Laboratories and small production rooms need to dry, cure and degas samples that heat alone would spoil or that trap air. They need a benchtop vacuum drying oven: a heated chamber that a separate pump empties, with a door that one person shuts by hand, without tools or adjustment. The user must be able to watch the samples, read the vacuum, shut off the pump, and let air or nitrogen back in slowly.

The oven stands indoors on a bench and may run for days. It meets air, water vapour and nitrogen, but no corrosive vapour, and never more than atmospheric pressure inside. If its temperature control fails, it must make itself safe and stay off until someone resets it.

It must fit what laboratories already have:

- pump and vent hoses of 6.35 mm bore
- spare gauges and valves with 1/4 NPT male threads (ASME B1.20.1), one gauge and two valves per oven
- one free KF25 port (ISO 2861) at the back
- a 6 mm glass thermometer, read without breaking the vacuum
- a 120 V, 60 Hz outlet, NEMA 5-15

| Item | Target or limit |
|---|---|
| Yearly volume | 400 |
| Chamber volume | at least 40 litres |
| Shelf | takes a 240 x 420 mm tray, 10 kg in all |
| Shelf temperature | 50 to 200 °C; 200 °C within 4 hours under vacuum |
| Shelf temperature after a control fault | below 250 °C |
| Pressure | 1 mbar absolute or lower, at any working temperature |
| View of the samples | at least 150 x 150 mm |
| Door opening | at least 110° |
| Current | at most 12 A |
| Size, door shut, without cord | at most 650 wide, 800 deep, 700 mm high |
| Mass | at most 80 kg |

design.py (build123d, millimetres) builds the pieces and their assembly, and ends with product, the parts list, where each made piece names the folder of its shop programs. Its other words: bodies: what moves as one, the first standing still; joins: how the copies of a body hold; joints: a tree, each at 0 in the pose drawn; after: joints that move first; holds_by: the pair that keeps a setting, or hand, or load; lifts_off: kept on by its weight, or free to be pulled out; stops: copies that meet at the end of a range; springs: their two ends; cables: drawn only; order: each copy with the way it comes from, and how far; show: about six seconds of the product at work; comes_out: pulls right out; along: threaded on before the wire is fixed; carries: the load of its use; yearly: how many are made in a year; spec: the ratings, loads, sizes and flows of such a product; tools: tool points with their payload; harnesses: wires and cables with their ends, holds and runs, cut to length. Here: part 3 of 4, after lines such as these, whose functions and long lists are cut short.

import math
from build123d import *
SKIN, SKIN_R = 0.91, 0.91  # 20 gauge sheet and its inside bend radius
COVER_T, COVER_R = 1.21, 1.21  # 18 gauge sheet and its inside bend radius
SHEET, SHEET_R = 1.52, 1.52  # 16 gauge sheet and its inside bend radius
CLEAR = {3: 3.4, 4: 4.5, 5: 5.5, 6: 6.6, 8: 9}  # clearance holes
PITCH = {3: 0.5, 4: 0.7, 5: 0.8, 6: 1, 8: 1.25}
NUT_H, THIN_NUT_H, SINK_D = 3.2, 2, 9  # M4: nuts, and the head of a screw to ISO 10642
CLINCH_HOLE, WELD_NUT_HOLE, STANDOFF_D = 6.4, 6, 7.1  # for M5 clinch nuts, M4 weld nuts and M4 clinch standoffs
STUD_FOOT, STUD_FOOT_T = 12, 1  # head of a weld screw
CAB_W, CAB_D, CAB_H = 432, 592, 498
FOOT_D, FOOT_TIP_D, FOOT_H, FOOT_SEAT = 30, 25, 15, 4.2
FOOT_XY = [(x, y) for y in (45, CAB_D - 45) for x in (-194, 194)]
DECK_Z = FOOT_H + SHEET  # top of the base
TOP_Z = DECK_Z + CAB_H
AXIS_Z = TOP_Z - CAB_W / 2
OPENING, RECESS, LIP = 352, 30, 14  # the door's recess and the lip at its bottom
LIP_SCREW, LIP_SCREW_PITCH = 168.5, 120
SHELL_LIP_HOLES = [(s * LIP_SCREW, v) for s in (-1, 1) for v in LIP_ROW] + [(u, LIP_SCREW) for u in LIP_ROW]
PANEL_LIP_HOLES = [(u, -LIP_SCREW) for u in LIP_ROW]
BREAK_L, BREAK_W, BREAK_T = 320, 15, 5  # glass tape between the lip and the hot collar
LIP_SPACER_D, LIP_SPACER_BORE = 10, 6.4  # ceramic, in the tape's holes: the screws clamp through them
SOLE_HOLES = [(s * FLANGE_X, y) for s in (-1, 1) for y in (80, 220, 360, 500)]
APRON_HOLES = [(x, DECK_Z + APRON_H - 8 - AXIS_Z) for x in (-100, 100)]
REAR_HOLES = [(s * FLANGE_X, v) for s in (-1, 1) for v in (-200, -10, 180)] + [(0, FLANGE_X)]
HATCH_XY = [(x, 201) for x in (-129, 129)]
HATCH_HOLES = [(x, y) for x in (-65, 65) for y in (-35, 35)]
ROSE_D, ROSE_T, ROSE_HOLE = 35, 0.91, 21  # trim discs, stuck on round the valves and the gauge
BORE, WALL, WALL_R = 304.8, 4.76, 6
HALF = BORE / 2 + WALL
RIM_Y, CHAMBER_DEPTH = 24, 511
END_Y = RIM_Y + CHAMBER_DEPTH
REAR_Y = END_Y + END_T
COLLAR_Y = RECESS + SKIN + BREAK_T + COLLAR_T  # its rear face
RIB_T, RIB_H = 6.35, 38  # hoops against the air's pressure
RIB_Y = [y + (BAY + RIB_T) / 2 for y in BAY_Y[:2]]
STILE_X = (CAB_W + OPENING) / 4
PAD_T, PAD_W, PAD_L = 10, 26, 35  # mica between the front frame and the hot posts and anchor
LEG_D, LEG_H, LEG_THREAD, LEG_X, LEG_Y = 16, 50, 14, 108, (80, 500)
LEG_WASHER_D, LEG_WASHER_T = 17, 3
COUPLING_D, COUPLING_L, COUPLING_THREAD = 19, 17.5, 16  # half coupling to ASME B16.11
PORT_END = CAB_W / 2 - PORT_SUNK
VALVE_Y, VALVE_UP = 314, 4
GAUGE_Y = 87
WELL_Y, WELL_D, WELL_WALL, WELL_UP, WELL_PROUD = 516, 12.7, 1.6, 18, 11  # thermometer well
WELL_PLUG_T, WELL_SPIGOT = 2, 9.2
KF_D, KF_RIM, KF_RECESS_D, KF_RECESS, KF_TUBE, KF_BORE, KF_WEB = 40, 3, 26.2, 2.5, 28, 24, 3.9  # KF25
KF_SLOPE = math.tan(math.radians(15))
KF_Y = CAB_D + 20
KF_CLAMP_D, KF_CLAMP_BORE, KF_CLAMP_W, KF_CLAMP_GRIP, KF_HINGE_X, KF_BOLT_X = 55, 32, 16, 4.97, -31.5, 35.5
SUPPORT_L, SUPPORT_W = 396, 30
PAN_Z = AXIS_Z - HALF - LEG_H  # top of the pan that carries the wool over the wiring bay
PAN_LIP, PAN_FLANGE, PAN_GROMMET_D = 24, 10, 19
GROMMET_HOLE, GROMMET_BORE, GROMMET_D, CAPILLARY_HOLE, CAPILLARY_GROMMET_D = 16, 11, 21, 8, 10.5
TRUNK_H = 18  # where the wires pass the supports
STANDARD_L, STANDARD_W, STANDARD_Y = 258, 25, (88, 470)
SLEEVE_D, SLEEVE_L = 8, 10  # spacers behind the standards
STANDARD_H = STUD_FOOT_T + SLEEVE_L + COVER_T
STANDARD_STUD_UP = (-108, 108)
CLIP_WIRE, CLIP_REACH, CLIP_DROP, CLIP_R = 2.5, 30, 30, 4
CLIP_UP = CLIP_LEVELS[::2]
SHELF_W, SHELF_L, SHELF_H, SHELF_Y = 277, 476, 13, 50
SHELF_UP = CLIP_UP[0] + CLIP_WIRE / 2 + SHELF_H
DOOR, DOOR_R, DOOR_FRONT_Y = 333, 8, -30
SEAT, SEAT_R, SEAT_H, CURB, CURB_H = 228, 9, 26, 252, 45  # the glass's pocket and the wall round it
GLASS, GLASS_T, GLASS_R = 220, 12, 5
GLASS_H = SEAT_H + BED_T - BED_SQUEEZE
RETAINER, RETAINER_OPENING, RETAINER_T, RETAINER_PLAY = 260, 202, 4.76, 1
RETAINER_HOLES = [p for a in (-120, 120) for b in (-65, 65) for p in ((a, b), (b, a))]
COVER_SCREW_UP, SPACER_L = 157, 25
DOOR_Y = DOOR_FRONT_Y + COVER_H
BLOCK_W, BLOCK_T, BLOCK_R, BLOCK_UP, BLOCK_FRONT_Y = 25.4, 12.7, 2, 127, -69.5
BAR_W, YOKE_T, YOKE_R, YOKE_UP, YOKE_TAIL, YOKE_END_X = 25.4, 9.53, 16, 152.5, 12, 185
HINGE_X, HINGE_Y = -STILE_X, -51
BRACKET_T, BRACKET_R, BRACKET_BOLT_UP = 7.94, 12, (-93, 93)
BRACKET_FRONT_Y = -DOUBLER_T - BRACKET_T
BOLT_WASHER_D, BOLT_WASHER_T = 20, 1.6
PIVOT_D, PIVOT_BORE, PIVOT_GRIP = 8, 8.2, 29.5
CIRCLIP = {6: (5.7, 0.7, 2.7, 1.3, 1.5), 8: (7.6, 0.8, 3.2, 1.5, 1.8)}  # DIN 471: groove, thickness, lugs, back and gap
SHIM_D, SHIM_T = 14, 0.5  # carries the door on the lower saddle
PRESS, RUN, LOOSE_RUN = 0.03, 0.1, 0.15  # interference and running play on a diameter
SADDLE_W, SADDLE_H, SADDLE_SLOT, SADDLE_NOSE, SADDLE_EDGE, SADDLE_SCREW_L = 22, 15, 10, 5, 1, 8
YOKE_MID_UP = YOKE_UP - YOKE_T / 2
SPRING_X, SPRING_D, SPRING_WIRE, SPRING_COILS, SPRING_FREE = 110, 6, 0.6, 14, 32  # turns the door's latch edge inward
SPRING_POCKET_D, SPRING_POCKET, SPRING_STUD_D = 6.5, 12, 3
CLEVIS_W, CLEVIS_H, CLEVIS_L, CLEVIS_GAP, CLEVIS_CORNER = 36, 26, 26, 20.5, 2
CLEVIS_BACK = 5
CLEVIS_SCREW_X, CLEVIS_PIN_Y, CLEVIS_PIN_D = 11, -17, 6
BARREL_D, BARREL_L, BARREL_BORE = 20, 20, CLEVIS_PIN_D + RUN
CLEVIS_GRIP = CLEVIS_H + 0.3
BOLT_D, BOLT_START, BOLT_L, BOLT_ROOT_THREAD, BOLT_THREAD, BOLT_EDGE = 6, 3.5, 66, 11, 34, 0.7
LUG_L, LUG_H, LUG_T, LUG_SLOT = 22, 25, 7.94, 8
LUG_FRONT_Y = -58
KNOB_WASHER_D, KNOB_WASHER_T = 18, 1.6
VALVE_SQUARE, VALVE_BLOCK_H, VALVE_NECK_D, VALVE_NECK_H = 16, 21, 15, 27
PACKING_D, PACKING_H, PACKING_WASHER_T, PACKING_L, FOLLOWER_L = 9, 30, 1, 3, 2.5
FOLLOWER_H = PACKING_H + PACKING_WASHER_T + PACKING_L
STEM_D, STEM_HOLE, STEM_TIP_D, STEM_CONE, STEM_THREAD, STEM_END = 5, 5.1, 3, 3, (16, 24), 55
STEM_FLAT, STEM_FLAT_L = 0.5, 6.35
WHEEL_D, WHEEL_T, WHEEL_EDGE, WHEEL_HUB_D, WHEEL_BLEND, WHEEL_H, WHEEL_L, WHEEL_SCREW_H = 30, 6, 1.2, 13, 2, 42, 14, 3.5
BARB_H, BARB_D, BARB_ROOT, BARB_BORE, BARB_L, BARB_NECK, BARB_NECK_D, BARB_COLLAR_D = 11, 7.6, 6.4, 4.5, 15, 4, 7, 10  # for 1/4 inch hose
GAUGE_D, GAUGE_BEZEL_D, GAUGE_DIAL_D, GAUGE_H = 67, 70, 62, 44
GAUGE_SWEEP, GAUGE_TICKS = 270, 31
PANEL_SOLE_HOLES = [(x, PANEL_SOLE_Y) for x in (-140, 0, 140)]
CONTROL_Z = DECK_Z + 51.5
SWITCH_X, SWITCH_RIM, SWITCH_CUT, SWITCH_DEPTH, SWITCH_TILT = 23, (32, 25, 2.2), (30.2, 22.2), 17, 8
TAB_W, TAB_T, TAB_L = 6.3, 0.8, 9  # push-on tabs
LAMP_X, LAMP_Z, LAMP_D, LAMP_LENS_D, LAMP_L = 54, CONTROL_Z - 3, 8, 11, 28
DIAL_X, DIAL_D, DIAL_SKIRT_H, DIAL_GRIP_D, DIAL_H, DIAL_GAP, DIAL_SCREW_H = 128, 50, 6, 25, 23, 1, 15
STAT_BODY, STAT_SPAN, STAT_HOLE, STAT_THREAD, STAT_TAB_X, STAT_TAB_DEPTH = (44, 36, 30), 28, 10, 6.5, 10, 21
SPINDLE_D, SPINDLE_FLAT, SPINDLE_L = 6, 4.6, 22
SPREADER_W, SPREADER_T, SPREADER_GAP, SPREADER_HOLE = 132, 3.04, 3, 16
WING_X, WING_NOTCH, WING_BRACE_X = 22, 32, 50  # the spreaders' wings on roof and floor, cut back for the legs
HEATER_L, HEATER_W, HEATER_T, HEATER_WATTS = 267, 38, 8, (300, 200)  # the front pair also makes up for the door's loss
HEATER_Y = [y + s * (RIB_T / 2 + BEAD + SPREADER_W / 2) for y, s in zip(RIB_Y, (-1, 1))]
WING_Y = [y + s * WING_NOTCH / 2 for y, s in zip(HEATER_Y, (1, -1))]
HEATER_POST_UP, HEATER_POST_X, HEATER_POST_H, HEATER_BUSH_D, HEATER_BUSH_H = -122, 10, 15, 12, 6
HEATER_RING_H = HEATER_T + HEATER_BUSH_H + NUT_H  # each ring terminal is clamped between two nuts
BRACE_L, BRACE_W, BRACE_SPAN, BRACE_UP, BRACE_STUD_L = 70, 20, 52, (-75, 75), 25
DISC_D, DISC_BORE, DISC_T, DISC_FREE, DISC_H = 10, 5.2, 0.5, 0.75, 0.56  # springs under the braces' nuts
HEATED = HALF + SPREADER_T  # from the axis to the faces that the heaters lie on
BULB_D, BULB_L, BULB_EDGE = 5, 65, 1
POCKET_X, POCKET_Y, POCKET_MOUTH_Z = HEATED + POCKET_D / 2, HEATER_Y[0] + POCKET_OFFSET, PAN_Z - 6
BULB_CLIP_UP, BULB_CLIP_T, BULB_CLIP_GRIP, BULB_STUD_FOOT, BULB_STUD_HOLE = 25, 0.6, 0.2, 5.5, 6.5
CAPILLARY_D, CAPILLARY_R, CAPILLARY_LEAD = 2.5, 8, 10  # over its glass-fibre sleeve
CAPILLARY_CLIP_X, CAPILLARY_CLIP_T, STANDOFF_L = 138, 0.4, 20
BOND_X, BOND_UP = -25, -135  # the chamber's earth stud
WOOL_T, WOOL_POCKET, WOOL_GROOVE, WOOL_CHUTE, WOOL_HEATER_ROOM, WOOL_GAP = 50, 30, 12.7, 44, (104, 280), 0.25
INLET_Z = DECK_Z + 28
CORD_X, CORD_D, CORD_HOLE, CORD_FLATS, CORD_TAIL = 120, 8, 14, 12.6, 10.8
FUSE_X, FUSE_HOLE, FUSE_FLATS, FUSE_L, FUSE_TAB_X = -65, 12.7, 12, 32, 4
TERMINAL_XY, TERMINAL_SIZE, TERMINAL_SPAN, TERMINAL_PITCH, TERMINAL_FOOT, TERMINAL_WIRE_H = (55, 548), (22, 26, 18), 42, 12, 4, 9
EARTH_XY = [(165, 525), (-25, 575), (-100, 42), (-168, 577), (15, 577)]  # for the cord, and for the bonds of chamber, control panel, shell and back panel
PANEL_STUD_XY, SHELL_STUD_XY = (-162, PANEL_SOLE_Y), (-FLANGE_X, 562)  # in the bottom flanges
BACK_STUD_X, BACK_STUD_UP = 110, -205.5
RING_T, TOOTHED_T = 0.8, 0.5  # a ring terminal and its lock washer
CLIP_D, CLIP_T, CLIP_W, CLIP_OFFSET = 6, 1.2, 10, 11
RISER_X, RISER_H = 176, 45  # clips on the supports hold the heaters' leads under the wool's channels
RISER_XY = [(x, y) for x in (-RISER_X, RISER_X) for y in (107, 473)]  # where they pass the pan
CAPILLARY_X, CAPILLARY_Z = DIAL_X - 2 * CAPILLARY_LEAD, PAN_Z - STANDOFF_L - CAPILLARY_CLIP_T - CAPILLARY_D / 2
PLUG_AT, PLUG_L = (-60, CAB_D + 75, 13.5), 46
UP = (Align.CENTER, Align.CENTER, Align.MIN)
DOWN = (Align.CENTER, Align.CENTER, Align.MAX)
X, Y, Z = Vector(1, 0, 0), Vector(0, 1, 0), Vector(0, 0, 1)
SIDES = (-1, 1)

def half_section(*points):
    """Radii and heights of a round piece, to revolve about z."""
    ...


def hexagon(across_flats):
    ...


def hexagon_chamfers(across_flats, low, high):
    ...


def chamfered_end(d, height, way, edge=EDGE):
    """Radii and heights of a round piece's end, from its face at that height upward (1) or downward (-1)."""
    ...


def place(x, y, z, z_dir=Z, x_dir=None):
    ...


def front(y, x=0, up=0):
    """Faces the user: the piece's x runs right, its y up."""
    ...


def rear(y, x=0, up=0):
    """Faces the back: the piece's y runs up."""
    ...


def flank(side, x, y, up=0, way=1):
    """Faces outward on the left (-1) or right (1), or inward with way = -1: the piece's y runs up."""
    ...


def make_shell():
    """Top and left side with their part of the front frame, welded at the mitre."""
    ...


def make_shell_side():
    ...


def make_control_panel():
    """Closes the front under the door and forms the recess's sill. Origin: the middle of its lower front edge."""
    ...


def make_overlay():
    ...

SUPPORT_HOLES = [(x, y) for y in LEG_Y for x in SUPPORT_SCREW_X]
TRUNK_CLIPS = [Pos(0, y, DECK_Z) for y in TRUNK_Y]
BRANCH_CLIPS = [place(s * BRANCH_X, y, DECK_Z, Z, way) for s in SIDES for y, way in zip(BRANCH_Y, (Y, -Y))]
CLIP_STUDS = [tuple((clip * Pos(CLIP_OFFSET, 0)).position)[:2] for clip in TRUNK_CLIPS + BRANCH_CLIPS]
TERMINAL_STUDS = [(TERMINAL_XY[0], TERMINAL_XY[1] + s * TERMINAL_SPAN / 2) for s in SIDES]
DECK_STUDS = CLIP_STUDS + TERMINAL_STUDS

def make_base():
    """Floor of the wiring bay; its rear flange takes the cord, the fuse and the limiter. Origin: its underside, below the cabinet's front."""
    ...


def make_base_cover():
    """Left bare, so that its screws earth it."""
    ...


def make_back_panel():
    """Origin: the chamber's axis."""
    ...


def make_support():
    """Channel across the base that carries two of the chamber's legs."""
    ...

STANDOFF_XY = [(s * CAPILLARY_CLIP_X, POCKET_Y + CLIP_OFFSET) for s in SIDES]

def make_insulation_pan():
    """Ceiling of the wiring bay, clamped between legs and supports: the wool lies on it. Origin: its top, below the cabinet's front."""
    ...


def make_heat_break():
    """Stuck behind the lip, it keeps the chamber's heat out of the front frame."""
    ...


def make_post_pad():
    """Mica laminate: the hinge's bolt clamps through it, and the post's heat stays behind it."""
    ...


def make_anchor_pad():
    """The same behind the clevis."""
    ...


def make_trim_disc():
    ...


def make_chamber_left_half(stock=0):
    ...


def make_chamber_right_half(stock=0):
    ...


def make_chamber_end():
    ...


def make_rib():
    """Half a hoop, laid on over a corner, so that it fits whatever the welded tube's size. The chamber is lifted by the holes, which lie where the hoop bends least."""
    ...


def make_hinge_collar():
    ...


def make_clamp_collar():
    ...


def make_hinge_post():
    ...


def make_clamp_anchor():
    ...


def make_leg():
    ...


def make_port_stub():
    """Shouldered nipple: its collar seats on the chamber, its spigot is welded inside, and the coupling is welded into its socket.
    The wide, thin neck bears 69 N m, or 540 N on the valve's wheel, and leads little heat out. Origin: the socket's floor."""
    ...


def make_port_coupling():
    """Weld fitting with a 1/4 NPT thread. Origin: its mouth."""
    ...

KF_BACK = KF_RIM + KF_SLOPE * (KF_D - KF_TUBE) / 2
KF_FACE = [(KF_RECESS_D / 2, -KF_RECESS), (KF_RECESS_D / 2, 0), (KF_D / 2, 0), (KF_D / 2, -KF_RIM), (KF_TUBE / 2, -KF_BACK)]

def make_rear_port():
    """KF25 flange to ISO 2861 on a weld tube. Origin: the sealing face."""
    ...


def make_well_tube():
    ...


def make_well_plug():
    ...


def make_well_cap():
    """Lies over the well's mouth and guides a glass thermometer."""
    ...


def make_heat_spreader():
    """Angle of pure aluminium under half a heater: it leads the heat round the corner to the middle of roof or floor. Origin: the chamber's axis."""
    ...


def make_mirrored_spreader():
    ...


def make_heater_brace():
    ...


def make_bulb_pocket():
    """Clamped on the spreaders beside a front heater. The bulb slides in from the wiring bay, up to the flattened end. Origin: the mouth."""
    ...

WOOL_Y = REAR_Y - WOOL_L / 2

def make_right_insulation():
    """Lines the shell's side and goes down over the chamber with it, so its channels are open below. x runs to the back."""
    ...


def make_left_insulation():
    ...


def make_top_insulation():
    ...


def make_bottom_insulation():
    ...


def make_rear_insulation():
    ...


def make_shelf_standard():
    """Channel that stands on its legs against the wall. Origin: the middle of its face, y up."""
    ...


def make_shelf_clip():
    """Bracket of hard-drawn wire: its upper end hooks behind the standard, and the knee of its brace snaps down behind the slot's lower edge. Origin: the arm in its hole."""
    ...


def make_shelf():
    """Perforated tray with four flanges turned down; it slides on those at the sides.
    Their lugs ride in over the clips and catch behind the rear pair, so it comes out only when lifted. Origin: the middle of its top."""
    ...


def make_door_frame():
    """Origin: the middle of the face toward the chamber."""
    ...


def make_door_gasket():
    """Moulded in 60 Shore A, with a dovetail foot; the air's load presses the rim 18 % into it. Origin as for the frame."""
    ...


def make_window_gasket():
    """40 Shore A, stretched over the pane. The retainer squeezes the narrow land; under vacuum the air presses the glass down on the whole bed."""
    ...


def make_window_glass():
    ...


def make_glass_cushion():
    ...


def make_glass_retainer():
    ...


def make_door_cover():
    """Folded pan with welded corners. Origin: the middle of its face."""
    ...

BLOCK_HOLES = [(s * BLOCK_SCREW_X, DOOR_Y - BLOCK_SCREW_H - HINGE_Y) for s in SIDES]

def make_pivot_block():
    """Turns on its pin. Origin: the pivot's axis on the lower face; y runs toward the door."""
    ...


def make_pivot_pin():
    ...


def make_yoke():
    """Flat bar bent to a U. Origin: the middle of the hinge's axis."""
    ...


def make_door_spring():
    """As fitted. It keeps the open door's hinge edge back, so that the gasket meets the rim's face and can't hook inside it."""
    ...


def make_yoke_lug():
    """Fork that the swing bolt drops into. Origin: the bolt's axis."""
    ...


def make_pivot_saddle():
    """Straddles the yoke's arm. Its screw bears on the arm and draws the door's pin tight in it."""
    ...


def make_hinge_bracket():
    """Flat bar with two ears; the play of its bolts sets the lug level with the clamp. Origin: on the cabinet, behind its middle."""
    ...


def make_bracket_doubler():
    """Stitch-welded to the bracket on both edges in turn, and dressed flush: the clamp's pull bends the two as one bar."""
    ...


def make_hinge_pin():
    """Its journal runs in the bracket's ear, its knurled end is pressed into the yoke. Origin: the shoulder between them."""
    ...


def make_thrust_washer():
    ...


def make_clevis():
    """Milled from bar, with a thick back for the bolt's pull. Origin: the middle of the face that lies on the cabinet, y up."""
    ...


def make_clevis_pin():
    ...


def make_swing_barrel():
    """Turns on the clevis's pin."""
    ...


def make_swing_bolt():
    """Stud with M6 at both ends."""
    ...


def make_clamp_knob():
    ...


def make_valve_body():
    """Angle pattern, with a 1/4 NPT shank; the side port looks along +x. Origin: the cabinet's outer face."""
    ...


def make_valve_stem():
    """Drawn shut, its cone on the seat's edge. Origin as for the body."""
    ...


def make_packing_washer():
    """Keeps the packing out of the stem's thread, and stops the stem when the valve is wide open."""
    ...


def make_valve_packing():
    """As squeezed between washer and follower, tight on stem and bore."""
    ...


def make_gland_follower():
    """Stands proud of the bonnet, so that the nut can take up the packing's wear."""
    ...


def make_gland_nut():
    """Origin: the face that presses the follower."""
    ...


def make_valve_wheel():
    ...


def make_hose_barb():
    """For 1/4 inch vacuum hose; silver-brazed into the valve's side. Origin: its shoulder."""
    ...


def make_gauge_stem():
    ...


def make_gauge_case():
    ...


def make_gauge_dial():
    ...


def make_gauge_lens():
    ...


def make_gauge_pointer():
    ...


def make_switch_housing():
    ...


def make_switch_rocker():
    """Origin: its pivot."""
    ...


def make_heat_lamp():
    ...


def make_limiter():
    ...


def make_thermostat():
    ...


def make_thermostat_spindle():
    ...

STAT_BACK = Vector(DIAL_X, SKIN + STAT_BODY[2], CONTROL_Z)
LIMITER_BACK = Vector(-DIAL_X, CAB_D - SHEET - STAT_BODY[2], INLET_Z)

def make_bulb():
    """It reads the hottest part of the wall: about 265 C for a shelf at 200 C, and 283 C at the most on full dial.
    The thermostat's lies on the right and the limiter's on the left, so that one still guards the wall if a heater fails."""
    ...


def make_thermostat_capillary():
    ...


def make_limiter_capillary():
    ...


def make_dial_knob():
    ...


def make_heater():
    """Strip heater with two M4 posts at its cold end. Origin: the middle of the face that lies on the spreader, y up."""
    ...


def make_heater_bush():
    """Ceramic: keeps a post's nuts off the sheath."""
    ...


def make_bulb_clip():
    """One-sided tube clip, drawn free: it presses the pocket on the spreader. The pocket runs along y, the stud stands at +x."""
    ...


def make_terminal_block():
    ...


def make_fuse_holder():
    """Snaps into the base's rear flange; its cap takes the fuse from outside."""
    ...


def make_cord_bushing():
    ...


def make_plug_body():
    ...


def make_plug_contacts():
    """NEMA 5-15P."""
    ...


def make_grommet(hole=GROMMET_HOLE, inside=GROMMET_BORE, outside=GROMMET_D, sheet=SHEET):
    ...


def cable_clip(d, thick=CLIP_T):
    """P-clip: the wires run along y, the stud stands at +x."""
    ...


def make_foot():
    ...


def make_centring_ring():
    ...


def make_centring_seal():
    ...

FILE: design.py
def make_blank_flange():
    with BuildPart() as blank:
        revolve(half_section(*[(r, KF_WEB / 2 - z) for r, z in [(0, -KF_RECESS), *KF_FACE, (0, -KF_BACK)]]))
    return blank.part


def clamp_jaw(side):
    """Half of the hinged clamp, with its lug and its knuckle of the hinge."""
    groove = [(r, KF_CLAMP_GRIP + KF_SLOPE * (KF_D / 2 - r)) for r in (KF_CLAMP_BORE / 2, KF_D / 2 + 1)]
    with BuildPart() as jaw:
        Cylinder(KF_CLAMP_D / 2, KF_CLAMP_W)
        with Locations((KF_BOLT_X - 5, 0)):
            Box(22, 18, KF_CLAMP_W)
        revolve(half_section(*groove, *[(r, -z) for r, z in groove[::-1]]), mode=Mode.SUBTRACT)
        Hole(KF_CLAMP_BORE / 2)
        split(bisect_by=Plane((0, side, 0), z_dir=Y * side))
        with Locations((KF_HINGE_X, 0)):
            Hole(6)
            Cylinder(6, KF_CLAMP_W / 2, align=UP if side > 0 else DOWN)
        with Locations(Location((KF_BOLT_X, 0, 0), (90, 0, 0))):
            Hole(2.5)
    return jaw.part


def make_lower_clamp_jaw():
    return clamp_jaw(-1)


def make_upper_clamp_jaw():
    with BuildPart() as jaw:
        add(clamp_jaw(1))
        with Locations(Location((KF_BOLT_X, 0, 0), (-90, 0, 0))):  # bolt and wing nut
            Cylinder(2.5, 22)
            with Locations((0, 0, 9)):
                Cylinder(5.5, 8, align=UP)
            with Locations((0, 0, 18)):
                Box(26, 3, 10)
    return jaw.part


# Standard fasteners

def washer(bore, outside, thick):
    with BuildPart() as ring:
        Cylinder(outside / 2, thick, align=UP)
        Hole(bore / 2)
    return ring.part


def make_toothed_washer():
    with BuildPart() as ring:
        add(washer(4.3, 8, TOOTHED_T))
        with PolarLocations(4, 8):
            Box(2, 1.2, 2, mode=Mode.SUBTRACT)
    return ring.part


def make_disc_spring():
    """At its free height: the nut presses it down to DISC_H."""
    with BuildPart() as disc:
        revolve(half_section((DISC_D / 2, 0), (DISC_D / 2, DISC_T), (DISC_BORE / 2, DISC_FREE), (DISC_BORE / 2, DISC_FREE - DISC_T)))
    return disc.part


def pan_screw(d, length, head_d, head_h, point=0.5):
    with BuildPart() as screw:
        revolve(half_section((0, -length), (max(d / 2 - point, 0.4), -length), (d / 2, point - length), (d / 2, 0), (head_d / 2, 0), (head_d / 2, head_h), (0, head_h)))
        fillet(screw.edges().filter_by(GeomType.CIRCLE).sort_by(Axis.Z)[-1], 0.55 * head_h)
        with BuildSketch(Plane.XY.offset(head_h)):
            Rectangle(d, d / 5)
            Rectangle(d / 5, d)
        extrude(amount=-head_h / 2, mode=Mode.SUBTRACT)
    return screw.part


def hexagon_bolt(d, length, across_flats, head_h):
    with BuildPart() as bolt:
        extrude(hexagon(across_flats), head_h)
        add(hexagon_chamfers(across_flats, 0, head_h), mode=Mode.INTERSECT)
        Cylinder(d / 2, length, align=DOWN)
        chamfer(bolt.edges().group_by(Axis.Z)[0], 0.6)
    return bolt.part


def cap_screw(d, length, head_d, key):
    with BuildPart() as screw:
        Cylinder(head_d / 2, d, align=UP)
        Cylinder(d / 2, length, align=DOWN)
        extrude(Pos(0, 0, d) * hexagon(key), -d / 2, mode=Mode.SUBTRACT)
    return screw.part


def countersunk_screw(d, length, head_d, key):
    with BuildPart() as screw:
        revolve(half_section((0, -length), *chamfered_end(d, -length, 1), (d / 2, (d - head_d) / 2), (head_d / 2, 0), (0, 0)))
        extrude(hexagon(key), -0.45 * d, mode=Mode.SUBTRACT)
    return screw.part


def set_screw(d, length):
    with BuildPart() as screw:
        Cylinder(d / 2, length, align=DOWN)
        chamfer(screw.edges().group_by(Axis.Z)[0], d / 8)
        extrude(hexagon(d / 2), -d / 2, mode=Mode.SUBTRACT)
    return screw.part


def hexagon_nut(d, across_flats, height):
    with BuildPart() as nut:
        extrude(hexagon(across_flats), height)
        add(hexagon_chamfers(across_flats, 0, height), mode=Mode.INTERSECT)
        Hole(d / 2)
    return nut.part


def stud(d, length, flange=0):
    with BuildPart() as rod:
        Cylinder(d / 2, length, align=UP)
        chamfer(rod.edges().group_by(Axis.Z)[-1], 0.5)
        if flange:
            Cylinder(flange / 2, STUD_FOOT_T, align=UP)
    return rod.part


def circlip(d):
    """DIN 471, sprung into its groove."""
    groove, thick, lug, back, gap = CIRCLIP[d]
    r, eye = groove / 2, 1.2
    with BuildPart() as ring:
        with BuildSketch():
            with Locations((0, 0.2 * back)):
                Circle(r + 0.8 * back)
            Rectangle(gap + 4 * eye, r + 2 * lug, align=(Align.CENTER, Align.MAX))
            Circle(r + lug, mode=Mode.INTERSECT)
            Circle(r, mode=Mode.SUBTRACT)
            Rectangle(gap, r + 2 * lug, align=(Align.CENTER, Align.MAX), mode=Mode.SUBTRACT)
            with Locations(*[(s * (gap / 2 + eye), -r - lug / 2) for s in SIDES]):
                Circle(eye / 2, mode=Mode.SUBTRACT)
        extrude(amount=thick)
    return ring.part


def make_cover_spacer():
    with BuildPart() as spacer:
        extrude(hexagon(7), SPACER_L)
        Cylinder(2, 8, align=DOWN)
        with Locations((0, 0, SPACER_L)):
            Hole(2, 10)
    return spacer.part


def make_clinch_nut():
    with BuildPart() as nut:
        Cylinder(4.35, 2, align=UP)
        Cylinder(CLINCH_HOLE / 2, 0.9, align=DOWN)
        Hole(2.5)
    return nut.part


def make_weld_nut():
    with BuildPart() as nut:
        extrude(hexagon(9), 3.5)
        Cylinder(WELD_NUT_HOLE / 2, 0.6, align=DOWN)
        Hole(2)
    return nut.part


# Places of the copies

SUPPORTS = [Pos(0, LEG_Y[0], DECK_Z), Pos(0, LEG_Y[1], DECK_Z) * Rot(0, 0, 180)]
GROMMETS, CAPILLARY_GROMMETS = ([support * place(x, (SUPPORT_W - SHEET) / 2, h, Y) for support in SUPPORTS] for x, h in ((0, TRUNK_H), (CAPILLARY_X, CAPILLARY_Z - DECK_Z)))
RISER_CLIPS = [support * place(s * RISER_X, SUPPORT_W / 2, RISER_H, Y, X * -s) for side in SIDES for support, s in zip(SUPPORTS, (side, -side))]
LEGS = [place(s * LEG_X, y, AXIS_Z - HALF - LEG_H, -Z) for y in LEG_Y for s in SIDES]
HEATERS = [flank(s, HEATED, y) for s in SIDES for y in HEATER_Y]
SPREADER_TURNS = [Rot(0, 180, 0), Rot(0, 0, 180), Rot(0, 0, 0), Rot(180, 0, 0)]
BRACES = [heater * Pos(0, up, HEATER_T) for heater in HEATERS for up in BRACE_UP]
WING_BRACES = [place(s * WING_BRACE_X, y, AXIS_Z + level * HEATED, Z * level, Y) for level in SIDES for y in WING_Y for s in SIDES]
BRACE_STUDS = [brace * Pos(s * BRACE_SPAN / 2, 0, -under - SPREADER_T) for braces, under in ((BRACES, HEATER_T), (WING_BRACES, 0)) for brace in braces for s in SIDES]
BRACE_SPRINGS = [brace * Pos(s * BRACE_SPAN / 2, 0, WALL) for brace in BRACES + WING_BRACES for s in SIDES]
HEATER_POSTS = [heater * Pos(s * HEATER_POST_X, HEATER_POST_UP, HEATER_RING_H) for heater in HEATERS for s in SIDES]
BULB_CLIPS = [place(s * HEATED, POCKET_Y, AXIS_Z + level * BULB_CLIP_UP, X * s, Y) for s in SIDES for level in SIDES]
CAPILLARY_CLIPS = [place(s * CAPILLARY_CLIP_X, POCKET_Y, PAN_Z - STANDOFF_L, -Z, Y) for s in SIDES]
BASE_COVERS = [place(x, y, FOOT_H, -Z) for x, y in HATCH_XY]
LIMITER = place(-DIAL_X, CAB_D - SHEET, INLET_Z, Y, -Z)
END_STUD, BACK_STUD = rear(REAR_Y, BOND_X, BOND_UP), front(CAB_D, BACK_STUD_X, BACK_STUD_UP)
PANEL_STUDS = [Pos(x, y, DECK_Z + SKIN + STUD_FOOT_T) for x, y in (PANEL_STUD_XY, SHELL_STUD_XY)]
EARTH_POINTS = [*[Pos(x, y, DECK_Z) for x, y in EARTH_XY], *PANEL_STUDS, BACK_STUD, END_STUD]
STANDARDS = [flank(s, BORE / 2 - STANDARD_H, y, way=-1) for s in SIDES for y in STANDARD_Y]
STANDARD_NUTS = [standard * Pos(0, up) for standard in STANDARDS for up in STANDARD_STUD_UP]
SHELF_CLIPS = [standard * Pos(0, up) for up in CLIP_UP for standard in STANDARDS]
VALVES = [place(s * CAB_W / 2, VALVE_Y, AXIS_Z + VALVE_UP, X * s, Y) for s in SIDES]
PORTS = [*[flank(s, PORT_END, VALVE_Y, VALVE_UP) for s in SIDES], Pos(0, GAUGE_Y, AXIS_Z + PORT_END)]
GAUGE = place(0, GAUGE_Y, TOP_Z + ROSE_T + GAUGE_H, -Y)
KF_JOINT = rear(KF_Y + KF_WEB / 2)
BLOCKS = [place(0, HINGE_Y, AXIS_Z + s * BLOCK_UP, Z * s, X * s) for s in SIDES]
BLOCK_FEET = [Pos(0, HINGE_Y, AXIS_Z + up) for up in (-BLOCK_UP - BLOCK_T, BLOCK_UP)]
DOOR_SPRING = front(DOOR_FRONT_Y, SPRING_X, YOKE_MID_UP)
SADDLES = [Pos(0, HINGE_Y, AXIS_Z + s * YOKE_MID_UP) for s in SIDES]
PIVOT_PINS = [Pos(0, HINGE_Y, AXIS_Z + up) for up in (-BLOCK_UP, YOKE_MID_UP + SADDLE_H / 2)]
CLEVIS_PIN = Pos(STILE_X, CLEVIS_PIN_Y, AXIS_Z + CLEVIS_H / 2)
HINGES = [place(HINGE_X, HINGE_Y, AXIS_Z + s * YOKE_UP, Z * s) for s in SIDES]
SWITCH = place(SWITCH_X, 0, CONTROL_Z, -Y, Z)
LAMP = place(LAMP_X, 0, LAMP_Z, -Y)
THERMOSTAT = place(DIAL_X, SKIN, CONTROL_Z, -Y, -Z)
DIAL = place(DIAL_X, -DIAL_GAP, CONTROL_Z, -Y)
FUSE = place(FUSE_X, CAB_D, INLET_Z, Y)
PLUG = place(*PLUG_AT, X, Y)

if __name__ == "__main__":
    support, rib, post, leg, port_stub, brace = make_support(), make_rib(), make_hinge_post(), make_leg(), make_port_stub(), make_heater_brace()
    standard, shelf_clip, trim_disc, coupling, heat_break = make_shelf_standard(), make_shelf_clip(), make_trim_disc(), make_port_coupling(), make_heat_break()
    block, saddle, hinge_pin, thrust_washer, pivot_pin = make_pivot_block(), make_pivot_saddle(), make_hinge_pin(), make_thrust_washer(), make_pivot_pin()
    valve_body, stem, wheel, barb = make_valve_body(), make_valve_stem(), make_valve_wheel(), make_hose_barb()
    packing_washer, packing, follower, gland_nut = make_packing_washer(), make_valve_packing(), make_gland_follower(), make_gland_nut()
    heater, grommet, foot, clinch_nut, wire_clip = make_heater(), make_grommet(), make_foot(), make_clinch_nut(), cable_clip(CLIP_D)
    bulb, bulb_clip, capillary_grommet, disc_spring, post_pad = make_bulb(), make_bulb_clip(), make_grommet(CAPILLARY_HOLE, CAPILLARY_D, CAPILLARY_GROMMET_D), make_disc_spring(), make_post_pad()
    m4x6, m4x8, m4x12_truss, m5x12, tapping = pan_screw(4, 6, 8, 3.1), pan_screw(4, 8, 8, 3.1), pan_screw(4, 12, 9.4, 2.5), pan_screw(5, 12, 9.5, 3.7), pan_screw(4.2, 9.5, 8, 3.4, 3.4)
    m5x25, m6x16, m8x40, m3_set = cap_screw(5, 25, 8.5, 4), hexagon_bolt(6, 16, 10, 4), hexagon_bolt(8, 40, 13, 5.3), set_screw(3, 4)
    m4_nut, m5_nut, m8_washer = hexagon_nut(4, 7, NUT_H), hexagon_nut(5, 8, 4.7), washer(8.4, BOLT_WASHER_D, BOLT_WASHER_T)
    m4x8_stud, m4x12_stud, m4x16_stud, m5x25_stud, bulb_stud = stud(4, 8), stud(4, 12), stud(4, 16, STUD_FOOT), stud(5, BRACE_STUD_L, STUD_FOOT), stud(4, 12, BULB_STUD_FOOT)
    weld_nut, leg_washer = make_weld_nut(), washer(6.4, LEG_WASHER_D, LEG_WASHER_T)
    sleeve, toothed_washer, heater_bush = washer(CLEAR[4], SLEEVE_D, SLEEVE_L), make_toothed_washer(), make_heater_bush()
    spreader, mirrored_spreader, lip_spacer = make_heat_spreader(), make_mirrored_spreader(), washer(LIP_SPACER_BORE, LIP_SPACER_D, BREAK_T)
    m4x12_sunk, m4_thin_nut, m5x25_pan = countersunk_screw(4, 12, SINK_D, 2.5), hexagon_nut(4, 7, THIN_NUT_H), pan_screw(5, 25, 9.5, 3.7)
    base_cover, pocket, pan_grommet, capillary_clip, pivot_circlip = make_base_cover(), make_bulb_pocket(), make_grommet(outside=PAN_GROMMET_D, sheet=COVER_T), cable_clip(CAPILLARY_D, CAPILLARY_CLIP_T), circlip(PIVOT_D)
    assembly = Compound(children=[
        Pos(0, 0, FOOT_H) * make_base(),  # Base-1
        *[Pos(x, y, 0) * foot for x, y in FOOT_XY],  # Foot
        *[Pos(x, y, DECK_Z) * clinch_nut for x, y in FOOT_XY],  # Foot nut
        *[place(x, y, FOOT_H - FOOT_SEAT, -Z) * m5x12 for x, y in FOOT_XY],  # Foot screw
        *[at * support for at in SUPPORTS],  # Support
        Pos(0, 0, PAN_Z) * make_insulation_pan(),  # Insulation pan-1
        *[Pos(x, y, PAN_Z - COVER_T / 2) * pan_grommet for x, y in RISER_XY],  # Pan grommet
        *[at * base_cover for at in BASE_COVERS],  # Base cover
        *[at * Pos(x, y, COVER_T) * tapping for at in BASE_COVERS for x, y in HATCH_HOLES],  # Hatch screw

        *[place(x, y, FOOT_H, -Z) * tapping for x, y in SUPPORT_HOLES],  # Base screw
        *[Pos(x, y, DECK_Z + SKIN) * weld_nut for x, y in PANEL_SOLE_HOLES + SOLE_HOLES],  # Sole nut
        *[place(x, y, FOOT_H, -Z) * m4x8 for x, y in PANEL_SOLE_HOLES + SOLE_HOLES],  # Sole screw
        Pos(0, 0, AXIS_Z) * make_shell(),  # Shell-1
        Pos(0, 0, AXIS_Z) * make_shell_side(),  # Shell side-1
        Pos(0, 0, DECK_Z) * make_control_panel(),  # Control panel-1
        place(0, 0, CONTROL_Z, -Y) * make_overlay(),  # Overlay-1
        *[front(RECESS + SKIN) * Rot(0, 0, 90 * k) * Pos(0, LIP_SCREW) * heat_break for k in range(4)],  # Heat break
        *[front(RECESS + SKIN + BREAK_T, x, up) * lip_spacer for x, up in SHELL_LIP_HOLES + PANEL_LIP_HOLES],  # Lip spacer
        *[front(RECESS, x, up) * m4x12_truss for x, up in SHELL_LIP_HOLES + PANEL_LIP_HOLES],  # Lip screw
        rear(CAB_D) * make_back_panel(),  # Back panel-1
        *[front(CAB_D - SKIN, x, up) * weld_nut for x, up in REAR_HOLES],  # Back nut
        *[rear(CAB_D + COVER_T, x, up) * m4x8 for x, up in REAR_HOLES],  # Back screw
        *[rear(CAB_D + COVER_T, x, up) * tapping for x, up in APRON_HOLES],  # Apron screw
        Pos(0, RIM_Y, AXIS_Z) * make_chamber_left_half(),  # Chamber left half-1
        Pos(0, RIM_Y, AXIS_Z) * make_chamber_right_half(),  # Chamber right half-1
        rear(END_Y) * make_chamber_end(),  # Chamber end-1
        *[rear(y - RIB_T / 2) * Rot(0, 0, turn) * rib for turn in (0, 180) for y in RIB_Y],  # Rib
        front(COLLAR_Y) * make_hinge_collar(),  # Hinge collar-1
        front(COLLAR_Y) * make_clamp_collar(),  # Clamp collar-1
        *[front(SKIN + PAD_T, HINGE_X, up) * post for up in BRACKET_BOLT_UP],  # Hinge post
        *[front(SKIN + PAD_T, HINGE_X, up) * post_pad for up in BRACKET_BOLT_UP],  # Post pad
        front(SKIN + PAD_T, STILE_X) * make_clamp_anchor(),  # Clamp anchor-1
        front(SKIN + PAD_T, STILE_X) * make_anchor_pad(),  # Anchor pad-1
        *[at * leg for at in LEGS],  # Leg
        *[at * Pos(0, 0, COVER_T + SHEET) * leg_washer for at in LEGS],  # Leg washer
        *[at * Pos(0, 0, COVER_T + SHEET + LEG_WASHER_T) * m6x16 for at in LEGS],  # Leg bolt
        *[at * Pos(0, 0, -COUPLING_L) * port_stub for at in PORTS],  # Port stub
        *[at * coupling for at in PORTS],  # Port coupling
        rear(KF_Y) * make_rear_port(),  # Rear port-1
        Pos(0, WELL_Y, AXIS_Z + WELL_UP + WELL_PLUG_T) * make_well_tube(),  # Well tube-1
        Pos(0, WELL_Y, AXIS_Z + WELL_UP + WELL_PLUG_T) * make_well_plug(),  # Well plug-1
        Pos(0, WELL_Y, TOP_Z) * make_well_cap(),  # Well cap-1
        KF_JOINT * make_centring_ring(),  # Centring ring-1
        KF_JOINT * make_centring_seal(),  # Centring seal-1
        KF_JOINT * make_blank_flange(),  # Blank flange-1
        KF_JOINT * make_lower_clamp_jaw(),  # Lower clamp jaw-1
        KF_JOINT * make_upper_clamp_jaw(),  # Upper clamp jaw-1
        *[Pos(0, y, AXIS_Z) * turn * spreader for y, turn in zip(2 * HEATER_Y, SPREADER_TURNS)],  # Heat spreader
        *[Pos(0, y, AXIS_Z) * turn * mirrored_spreader for y, turn in zip(2 * HEATER_Y[::-1], SPREADER_TURNS)],  # Mirrored spreader
        *[at * heater for at in HEATERS[::2]],  # Heater
        *[at * heater for at in HEATERS[1::2]],  # Rear heater
        *[at * brace for at in BRACES + WING_BRACES],  # Heater brace
        *[at * m5x25_stud for at in BRACE_STUDS],  # Brace stud
        *[at * disc_spring for at in BRACE_SPRINGS],  # Brace spring
        *[at * Pos(0, 0, DISC_H) * m5_nut for at in BRACE_SPRINGS],  # Brace nut
        *[at * Pos(0, 0, -NUT_H - HEATER_BUSH_H) * heater_bush for at in HEATER_POSTS],  # Heater bush
        *[at * Pos(0, 0, -NUT_H) * m4_nut for at in HEATER_POSTS],  # Post nut
        *[at * Pos(0, 0, RING_T) * toothed_washer for at in HEATER_POSTS],  # Terminal washer
        *[at * Pos(0, 0, RING_T + TOOTHED_T) * m4_nut for at in HEATER_POSTS],  # Terminal nut
        LIMITER * make_limiter(),  # Limiter-1
        Pos(LIMITER_BACK) * make_limiter_capillary(),  # Limiter capillary-1
        Pos(-POCKET_X, POCKET_Y, AXIS_Z) * bulb,  # Limiter bulb-1
        *[LIMITER * Pos(s * STAT_SPAN / 2, 0, SHEET) * m4x6 for s in SIDES],  # Limiter screw
        *[place(s * POCKET_X, POCKET_Y, POCKET_MOUTH_Z, Z, Y) * pocket for s in SIDES],  # Bulb pocket
        *[at * bulb_clip for at in BULB_CLIPS],  # Bulb clip
        *[at * Pos(CLIP_OFFSET, 0, -SPREADER_T) * bulb_stud for at in BULB_CLIPS],  # Bulb stud
        *[at * Pos(CLIP_OFFSET, 0, BULB_CLIP_T) * m4_nut for at in BULB_CLIPS],  # Bulb nut
        *[place(x, y, PAN_Z, -Z) * washer(4, STANDOFF_D, STANDOFF_L) for x, y in STANDOFF_XY],  # Pan standoff
        *[at * capillary_clip for at in CAPILLARY_CLIPS],  # Capillary clip
        *[at * Pos(CLIP_OFFSET, 0, 2 * CAPILLARY_CLIP_T) * m4x8 for at in CAPILLARY_CLIPS],  # Capillary screw
        END_STUD * m4x8_stud,  # End stud-1
        flank(-1, HEATED, WOOL_Y) * make_left_insulation(),  # Left insulation-1
        flank(1, HEATED, WOOL_Y) * make_right_insulation(),  # Right insulation-1
        Pos(0, WOOL_Y, AXIS_Z + HEATED) * make_top_insulation(),  # Top insulation-1
        place(0, WOOL_Y, AXIS_Z - HEATED, -Z, -X) * make_bottom_insulation(),  # Bottom insulation-1
        rear(CAB_D - WOOL_T) * make_rear_insulation(),  # Rear insulation-1
        *[at * standard for at in STANDARDS],  # Shelf standard
        *[at * Pos(0, 0, -STANDARD_H) * m4x16_stud for at in STANDARD_NUTS],  # Standard stud
        *[at * Pos(0, 0, -COVER_T - SLEEVE_L) * sleeve for at in STANDARD_NUTS],  # Standard spacer
        *[at * m4_nut for at in STANDARD_NUTS],  # Standard nut
        *[at * shelf_clip for at in SHELF_CLIPS],  # Shelf clip
        Pos(0, SHELF_Y + SHELF_L / 2, AXIS_Z + SHELF_UP) * make_shelf(),  # Shelf-1
        *[at * trim_disc for at in [*VALVES, Pos(0, GAUGE_Y, TOP_Z)]],  # Trim disc
        *[at * valve_body for at in VALVES],  # Valve body
        *[at * stem for at in VALVES],  # Valve stem
        *[at * Pos(0, 0, PACKING_H) * packing_washer for at in VALVES],  # Packing washer
        *[at * Pos(0, 0, PACKING_H + PACKING_WASHER_T) * packing for at in VALVES],  # Valve packing
        *[at * Pos(0, 0, FOLLOWER_H) * follower for at in VALVES],  # Gland follower
        *[at * Pos(0, 0, FOLLOWER_H + FOLLOWER_L) * gland_nut for at in VALVES],  # Gland nut
        *[at * Pos(0, 0, WHEEL_H) * wheel for at in VALVES],  # Valve wheel
        *[at * place(0, STEM_FLAT - STEM_D / 2 - 4, WHEEL_H + WHEEL_SCREW_H, -Y) * m3_set for at in VALVES],  # Wheel screw
        *[at * place(VALVE_SQUARE / 2, 0, BARB_H, X) * barb for at in VALVES],  # Hose barb
        GAUGE * make_gauge_stem(),  # Gauge stem-1
        GAUGE * make_gauge_case(),  # Gauge case-1
        GAUGE * make_gauge_dial(),  # Gauge dial-1
        GAUGE * make_gauge_lens(),  # Gauge lens-1
        GAUGE * Rot(0, 0, 90 - GAUGE_SWEEP / 2) * make_gauge_pointer(),  # Gauge pointer-1
        Pos(HINGE_X, 0, AXIS_Z) * make_hinge_bracket(),  # Hinge bracket-1
        front(0, HINGE_X) * make_bracket_doubler(),  # Bracket doubler-1
        *[front(BRACKET_FRONT_Y, HINGE_X, up) * m8_washer for up in BRACKET_BOLT_UP],  # Bracket washer
        *[front(BRACKET_FRONT_Y - BOLT_WASHER_T, HINGE_X, up) * m8x40 for up in BRACKET_BOLT_UP],  # Bracket bolt
        Pos(HINGE_X, HINGE_Y, AXIS_Z) * make_yoke(),  # Yoke-1
        front(LUG_FRONT_Y + LUG_T, STILE_X) * make_yoke_lug(),  # Yoke lug-1
        *[at * hinge_pin for at in HINGES],  # Hinge pin
        *[at * thrust_washer for at in HINGES],  # Thrust washer
        *[at * saddle for at in SADDLES],  # Pivot saddle
        *[at * place(0, -BAR_W / 2 - SADDLE_SCREW_L, 0, -Y) * m4x8 for at in SADDLES],  # Saddle screw
        *[at * place(0, -BAR_W / 2 - SADDLE_NOSE, 0, -Y) * m4_thin_nut for at in SADDLES],  # Saddle nut
        front(DOOR_Y) * make_door_frame(),  # Door frame-1
        front(DOOR_Y) * make_door_gasket(),  # Door gasket-1
        front(DOOR_Y - SEAT_H) * make_window_gasket(),  # Window gasket-1
        front(DOOR_Y - GLASS_H) * make_window_glass(),  # Window glass-1
        front(DOOR_Y - GLASS_H - GLASS_T) * make_glass_cushion(),  # Glass cushion-1
        front(DOOR_Y - CURB_H) * make_glass_retainer(),  # Glass retainer-1
        *[front(DOOR_Y - CURB_H - RETAINER_T, x, up) * m4x12_sunk for x, up in RETAINER_HOLES],  # Retainer screw
        *[at * block for at in BLOCK_FEET],  # Pivot block
        *[at * Pos(x, y, BLOCK_T) * m5x25 for at in BLOCKS for x, y in BLOCK_HOLES],  # Block screw
        *[at * pivot_pin for at in PIVOT_PINS],  # Pivot pin
        *[at * place(0, 0, -PIVOT_GRIP, -Z) * pivot_circlip for at in PIVOT_PINS],  # Pivot circlip
        SADDLES[0] * Pos(0, 0, SADDLE_H / 2) * washer(PIVOT_D + RUN, SHIM_D, SHIM_T),  # Pivot shim-1
        *[front(DOOR_Y - SEAT_H, 0, s * COVER_SCREW_UP) * make_cover_spacer() for s in SIDES],  # Cover spacer
        front(DOOR_FRONT_Y) * make_door_cover(),  # Door cover-1
        *[front(DOOR_FRONT_Y, 0, s * COVER_SCREW_UP) * m4x8 for s in SIDES],  # Cover screw
        DOOR_SPRING * Pos(0, 0, -COVER_T) * stud(SPRING_STUD_D, 6),  # Spring stud-1
        DOOR_SPRING * make_door_spring(),  # Door spring-1
        front(0, STILE_X) * make_clevis(),  # Clevis-1
        *[front(-CLEVIS_BACK, STILE_X + s * CLEVIS_SCREW_X) * m5x25_pan for s in SIDES],  # Clevis screw
        CLEVIS_PIN * make_clevis_pin(),  # Clevis pin-1
        CLEVIS_PIN * place(0, 0, -CLEVIS_GRIP, -Z) * circlip(CLEVIS_PIN_D),  # Clevis circlip-1
        Pos(STILE_X, CLEVIS_PIN_Y, AXIS_Z) * make_swing_barrel(),  # Swing barrel-1
        front(CLEVIS_PIN_Y - BOLT_START, STILE_X) * make_swing_bolt(),  # Swing bolt-1
        front(CLEVIS_PIN_Y - BARREL_D / 2, STILE_X) * Rot(0, 0, 90) * hexagon_nut(BOLT_D, 10, 3),  # Jam nut-1
        front(LUG_FRONT_Y, STILE_X) * washer(6.4, KNOB_WASHER_D, KNOB_WASHER_T),  # Knob washer-1
        front(LUG_FRONT_Y - KNOB_WASHER_T, STILE_X) * make_clamp_knob(),  # Clamp knob-1
        SWITCH * make_switch_housing(),  # Switch housing-1
        SWITCH * Pos(0, 0, SWITCH_RIM[2] / 2) * Rot(0, -SWITCH_TILT, 0) * make_switch_rocker(),  # Switch rocker-1
        LAMP * make_heat_lamp(),  # Heat lamp-1
        THERMOSTAT * make_thermostat(),  # Thermostat-1
        THERMOSTAT * make_thermostat_spindle(),  # Thermostat spindle-1
        Pos(STAT_BACK) * make_thermostat_capillary(),  # Thermostat capillary-1
        Pos(POCKET_X, POCKET_Y, AXIS_Z) * bulb,  # Thermostat bulb-1
        *[THERMOSTAT * Pos(s * STAT_SPAN / 2, 0, SKIN) * m4x6 for s in SIDES],  # Thermostat screw
        DIAL * make_dial_knob(),  # Dial knob-1
        DIAL * place(0, SPINDLE_D / 2 - SPINDLE_FLAT - 8, DIAL_SCREW_H, -Y) * set_screw(4, 8),  # Dial screw-1
        FUSE * make_fuse_holder(),  # Fuse holder-1
        place(CORD_X, CAB_D, INLET_Z, Y) * make_cord_bushing(),  # Cord bushing-1
        Pos(*TERMINAL_XY, DECK_Z) * make_terminal_block(),  # Terminal block-1
        *[at * grommet for at in GROMMETS],  # Grommet
        *[at * capillary_grommet for at in CAPILLARY_GROMMETS],  # Capillary grommet
        *[at * wire_clip for at in TRUNK_CLIPS],  # Trunk clip
        *[at * wire_clip for at in BRANCH_CLIPS],  # Branch clip
        *[at * wire_clip for at in RISER_CLIPS],  # Riser clip
        *[at * Pos(CLIP_OFFSET, 0, -SHEET) * m4x12_stud for at in RISER_CLIPS],  # Riser stud
        *[at * Pos(CLIP_OFFSET, 0, 2 * CLIP_T) * m4_nut for at in RISER_CLIPS],  # Riser nut
        *[Pos(x, y, FOOT_H) * m4x12_stud for x, y in DECK_STUDS],  # Deck stud
        *[Pos(x, y, DECK_Z + h) * m4_nut for studs, h in ((CLIP_STUDS, 2 * CLIP_T), (TERMINAL_STUDS, TERMINAL_FOOT)) for x, y in studs],  # Deck nut
        *[Pos(x, y, FOOT_H) * m4x12_stud for x, y in EARTH_XY],  # Earth stud
        *[at * Pos(0, 0, -STUD_FOOT_T) * stud(4, 10, STUD_FOOT) for at in PANEL_STUDS],  # Panel stud
        BACK_STUD * Pos(0, 0, -COVER_T) * m4x12_stud,  # Back stud-1
        *[at * Pos(0, 0, RING_T) * toothed_washer for at in EARTH_POINTS],  # Toothed washer
        *[at * Pos(0, 0, RING_T + TOOTHED_T) * m4_nut for at in EARTH_POINTS],  # Earth nut
        PLUG * make_plug_body(),  # Plug body-1
        PLUG * make_plug_contacts(),  # Plug contacts-1
    ])


# The product

CREAM, BLACK, STEEL, ZINC, SILICONE_RED = "#e9e0c8 paint", "black paint", "stainless steel", "zinc steel", "#d0512c rubber"
SS304, SS303, DC01 = "stainless steel 304", "stainless steel 303", "steel DC01"
S235, S355, FREE_STEEL = "mild steel S235", "structural steel S355", "free-cutting steel 11SMnPb30"
BRASS, AL6061, A356, PTFE, ACETAL, SILICONE = "brass C360", "aluminium 6061-T6", "aluminium A356", "PTFE", "acetal (POM)", "silicone"
AL1050, AL5052, SS420 = "aluminium 1050-H14", "aluminium 5052-H32", "stainless steel 420"
MICA, SPRING_STEEL = "mica sheet", "stainless spring steel 301"
GAUGE_UNIT = "vacuum gauge 2 1/2 inch, 0 to 30 inHg, 1/4 NPT below"
SWITCH_UNIT = "snap-in mains switch with a plain rocker, 2-pole, 250 V 16 A"
THERMOSTAT_UNIT = "capillary thermostat 50-280 C, 16 A, bulb 5 x 65, glass-sleeved tube 1000"  # at the wall: 40 to 210 C on the shelf
LIMITER_UNIT = "capillary thermal cut-out, manual reset, fail-safe, opens at 305 C +/-5, 16 A, bulb 5 x 65, glass-sleeved tube 1000"  # the shelf stays under 250 C
RING_UNIT = "NW25 seal: stainless carrier and FKM O-ring 28 x 5"
CLAMP_UNIT = "NW25 hinged clamp with wing nut"
PLUG_UNIT = "NEMA mains plug 5-15P, moulded on cord SJT 16/3, 13 A"
LOCK_WASHER = "toothed lock washer M4, DIN 6797 A, stainless"
WELD_NUT = "hexagon weld nut M4, DIN 929, steel"
HEATER_COPIES = ["Heater-1", "Rear heater-1", "Heater-2", "Rear heater-2"]


def made(name, material, finish, *threads):
    return {name: {"folder": name.lower().replace(" ", "_"), "material": material, "finish": finish, **({"threads": threads} if threads else {})}}


def bought(name, sold_as, material, finish, grams, *threads, **more):
    return {name: {"bought": sold_as, "material": material, "finish": finish, "grams": grams, **({"threads": threads} if threads else {}), **more}}


def thread(male, d, start, end, pitch=None, x=0, y=0):
    """A thread along the piece's z."""
    return {"male": male, "d": d, "pitch": pitch or PITCH[d], "from": [x, y, start], "to": [x, y, end]}


def strip_heater(name, watts):
    posts = [thread(True, 4, HEATER_T + HEATER_POST_H, HEATER_T + HEATER_BUSH_H, x=s * HEATER_POST_X, y=HEATER_POST_UP) for s in SIDES]
    return bought(name, f"strip heater 120 V {watts} W, 267 x 38 x 8, stainless sheath, M4 posts", SS304, STEEL, 300, *posts)


def each(name, last, first=1):
    return [f"{name}-{k}" for k in range(first, last + 1)]


def put(copies, way=None, travel=30, **more):
    return {"put": [copies] if isinstance(copies, str) else copies, **({"from": way, "travel": travel} if way is not None else {}), **more}


def joined(copies, to, how):
    return [[copy, to, how] for copy in copies]


def point(location, x=0, y=0, z=0):
    return (location * Pos(x, y, z)).position


def both_walls(name, count, travel=30, way=1):
    """Steps for copies of which the first half is on the left wall and the second on the right."""
    return [put(each(name, count // 2), -X * way, travel), put(each(name, count, count // 2 + 1), X * way, travel)]


def four_walls(name, count):
    """Steps for copies that lie, a quarter each, on the left wall, the right wall, the floor and the roof."""
    return [put(each(name, (k + 1) * count // 4, k * count // 4 + 1), way) for k, way in enumerate((-X, X, -Z, Z))]


def in_shell(copies, off, inward):
    """Step for what is fitted inside the shell, through its open bottom."""
    return put(copies, path=[off * 50, inward * 100, -Z * CAB_H])


def on_support(name, k):
    """The left and the right copy on the front (1) or the rear support (2)."""
    return [f"{name}-{k}", f"{name}-{k + 2}"]


def support_steps(k, inward):
    return [{"group": f"support {k}", "steps": [
        put(f"Support-{k}"), put(on_support("Riser stud", k), -inward), put(on_support("Riser clip", k), inward), put(on_support("Riser nut", k), inward)]},
        put(f"@support {k}", -Z)]


def valve_steps(k, side):
    return [{"group": f"valve {k}", "steps": [
        put(f"Valve body-{k}"), put(f"Hose barb-{k}", Y, 10), put(f"Valve stem-{k}", X * side, 40),
        *[put(f"{name}-{k}", X * side) for name in ("Packing washer", "Valve packing", "Gland follower", "Gland nut")],
        put(f"Valve wheel-{k}", X * side, 20), put(f"Wheel screw-{k}", Z * -side, 10)]},
        put(f"Trim disc-{k}", X * side), put(f"@valve {k}", X * side, 35)]


def clip_step(k, at):
    """The clip's hook goes into its hole with the clip raised; then it is swung down until its brace snaps in."""
    side = 1 if at.position.X > 0 else -1
    return put(f"Shelf clip-{k}", path=[X * -side * 50, -Y * at.position.Y], turn={"at": point(at, 0, CLIP_R, -COVER_T / 2), "axis": Y * side, "angle": 90})


def bulb_steps(k, unit):
    """The bulb hangs on its switch: it is fed through the support, and pushed up its pocket through the hand hole in the base."""
    return [put(f"{unit} bulb-1", -Z, AXIS_Z + BULB_L), put(f"{unit} capillary-1", in_place="threaded"), put(f"Capillary clip-{k}", in_place="opened"), put(f"Capillary screw-{k}", -Z, 70)]


def heater_end(k):
    at, posts = HEATERS[k - 1], HEATER_POSTS[2 * k - 2:2 * k]
    return {"on": HEATER_COPIES[k - 1], "by": HOT_RING, "at": (posts[0].position + posts[1].position) / 2, "out": -Z, "row": at.z_axis.direction,
            "pins": {"1": posts[0].position, "2": posts[1].position}}


def tab_end(copy, at, tabs, out, width=TAB_W):
    pins = [point(at, *tab) for tab in tabs]
    return {"on": copy, "by": f"spade {width}", "at": sum(pins, Vector()) / len(pins), "out": out, "pins": {str(k): pin for k, pin in enumerate(pins, 1)}}


def terminal_end(side):
    at = [TERMINAL_XY[0] + side * TERMINAL_SIZE[0] / 2, TERMINAL_XY[1], DECK_Z + TERMINAL_WIRE_H]
    return {"on": "Terminal block-1", "by": "ferrule", "at": at, "out": X * side, "row": Y, "pitch": TERMINAL_PITCH}


def earth_end(stud_copy, at, out, ring="ring M4"):
    return {"on": stud_copy, "by": ring, "at": at.position, "out": out, "row": at.z_axis.direction}
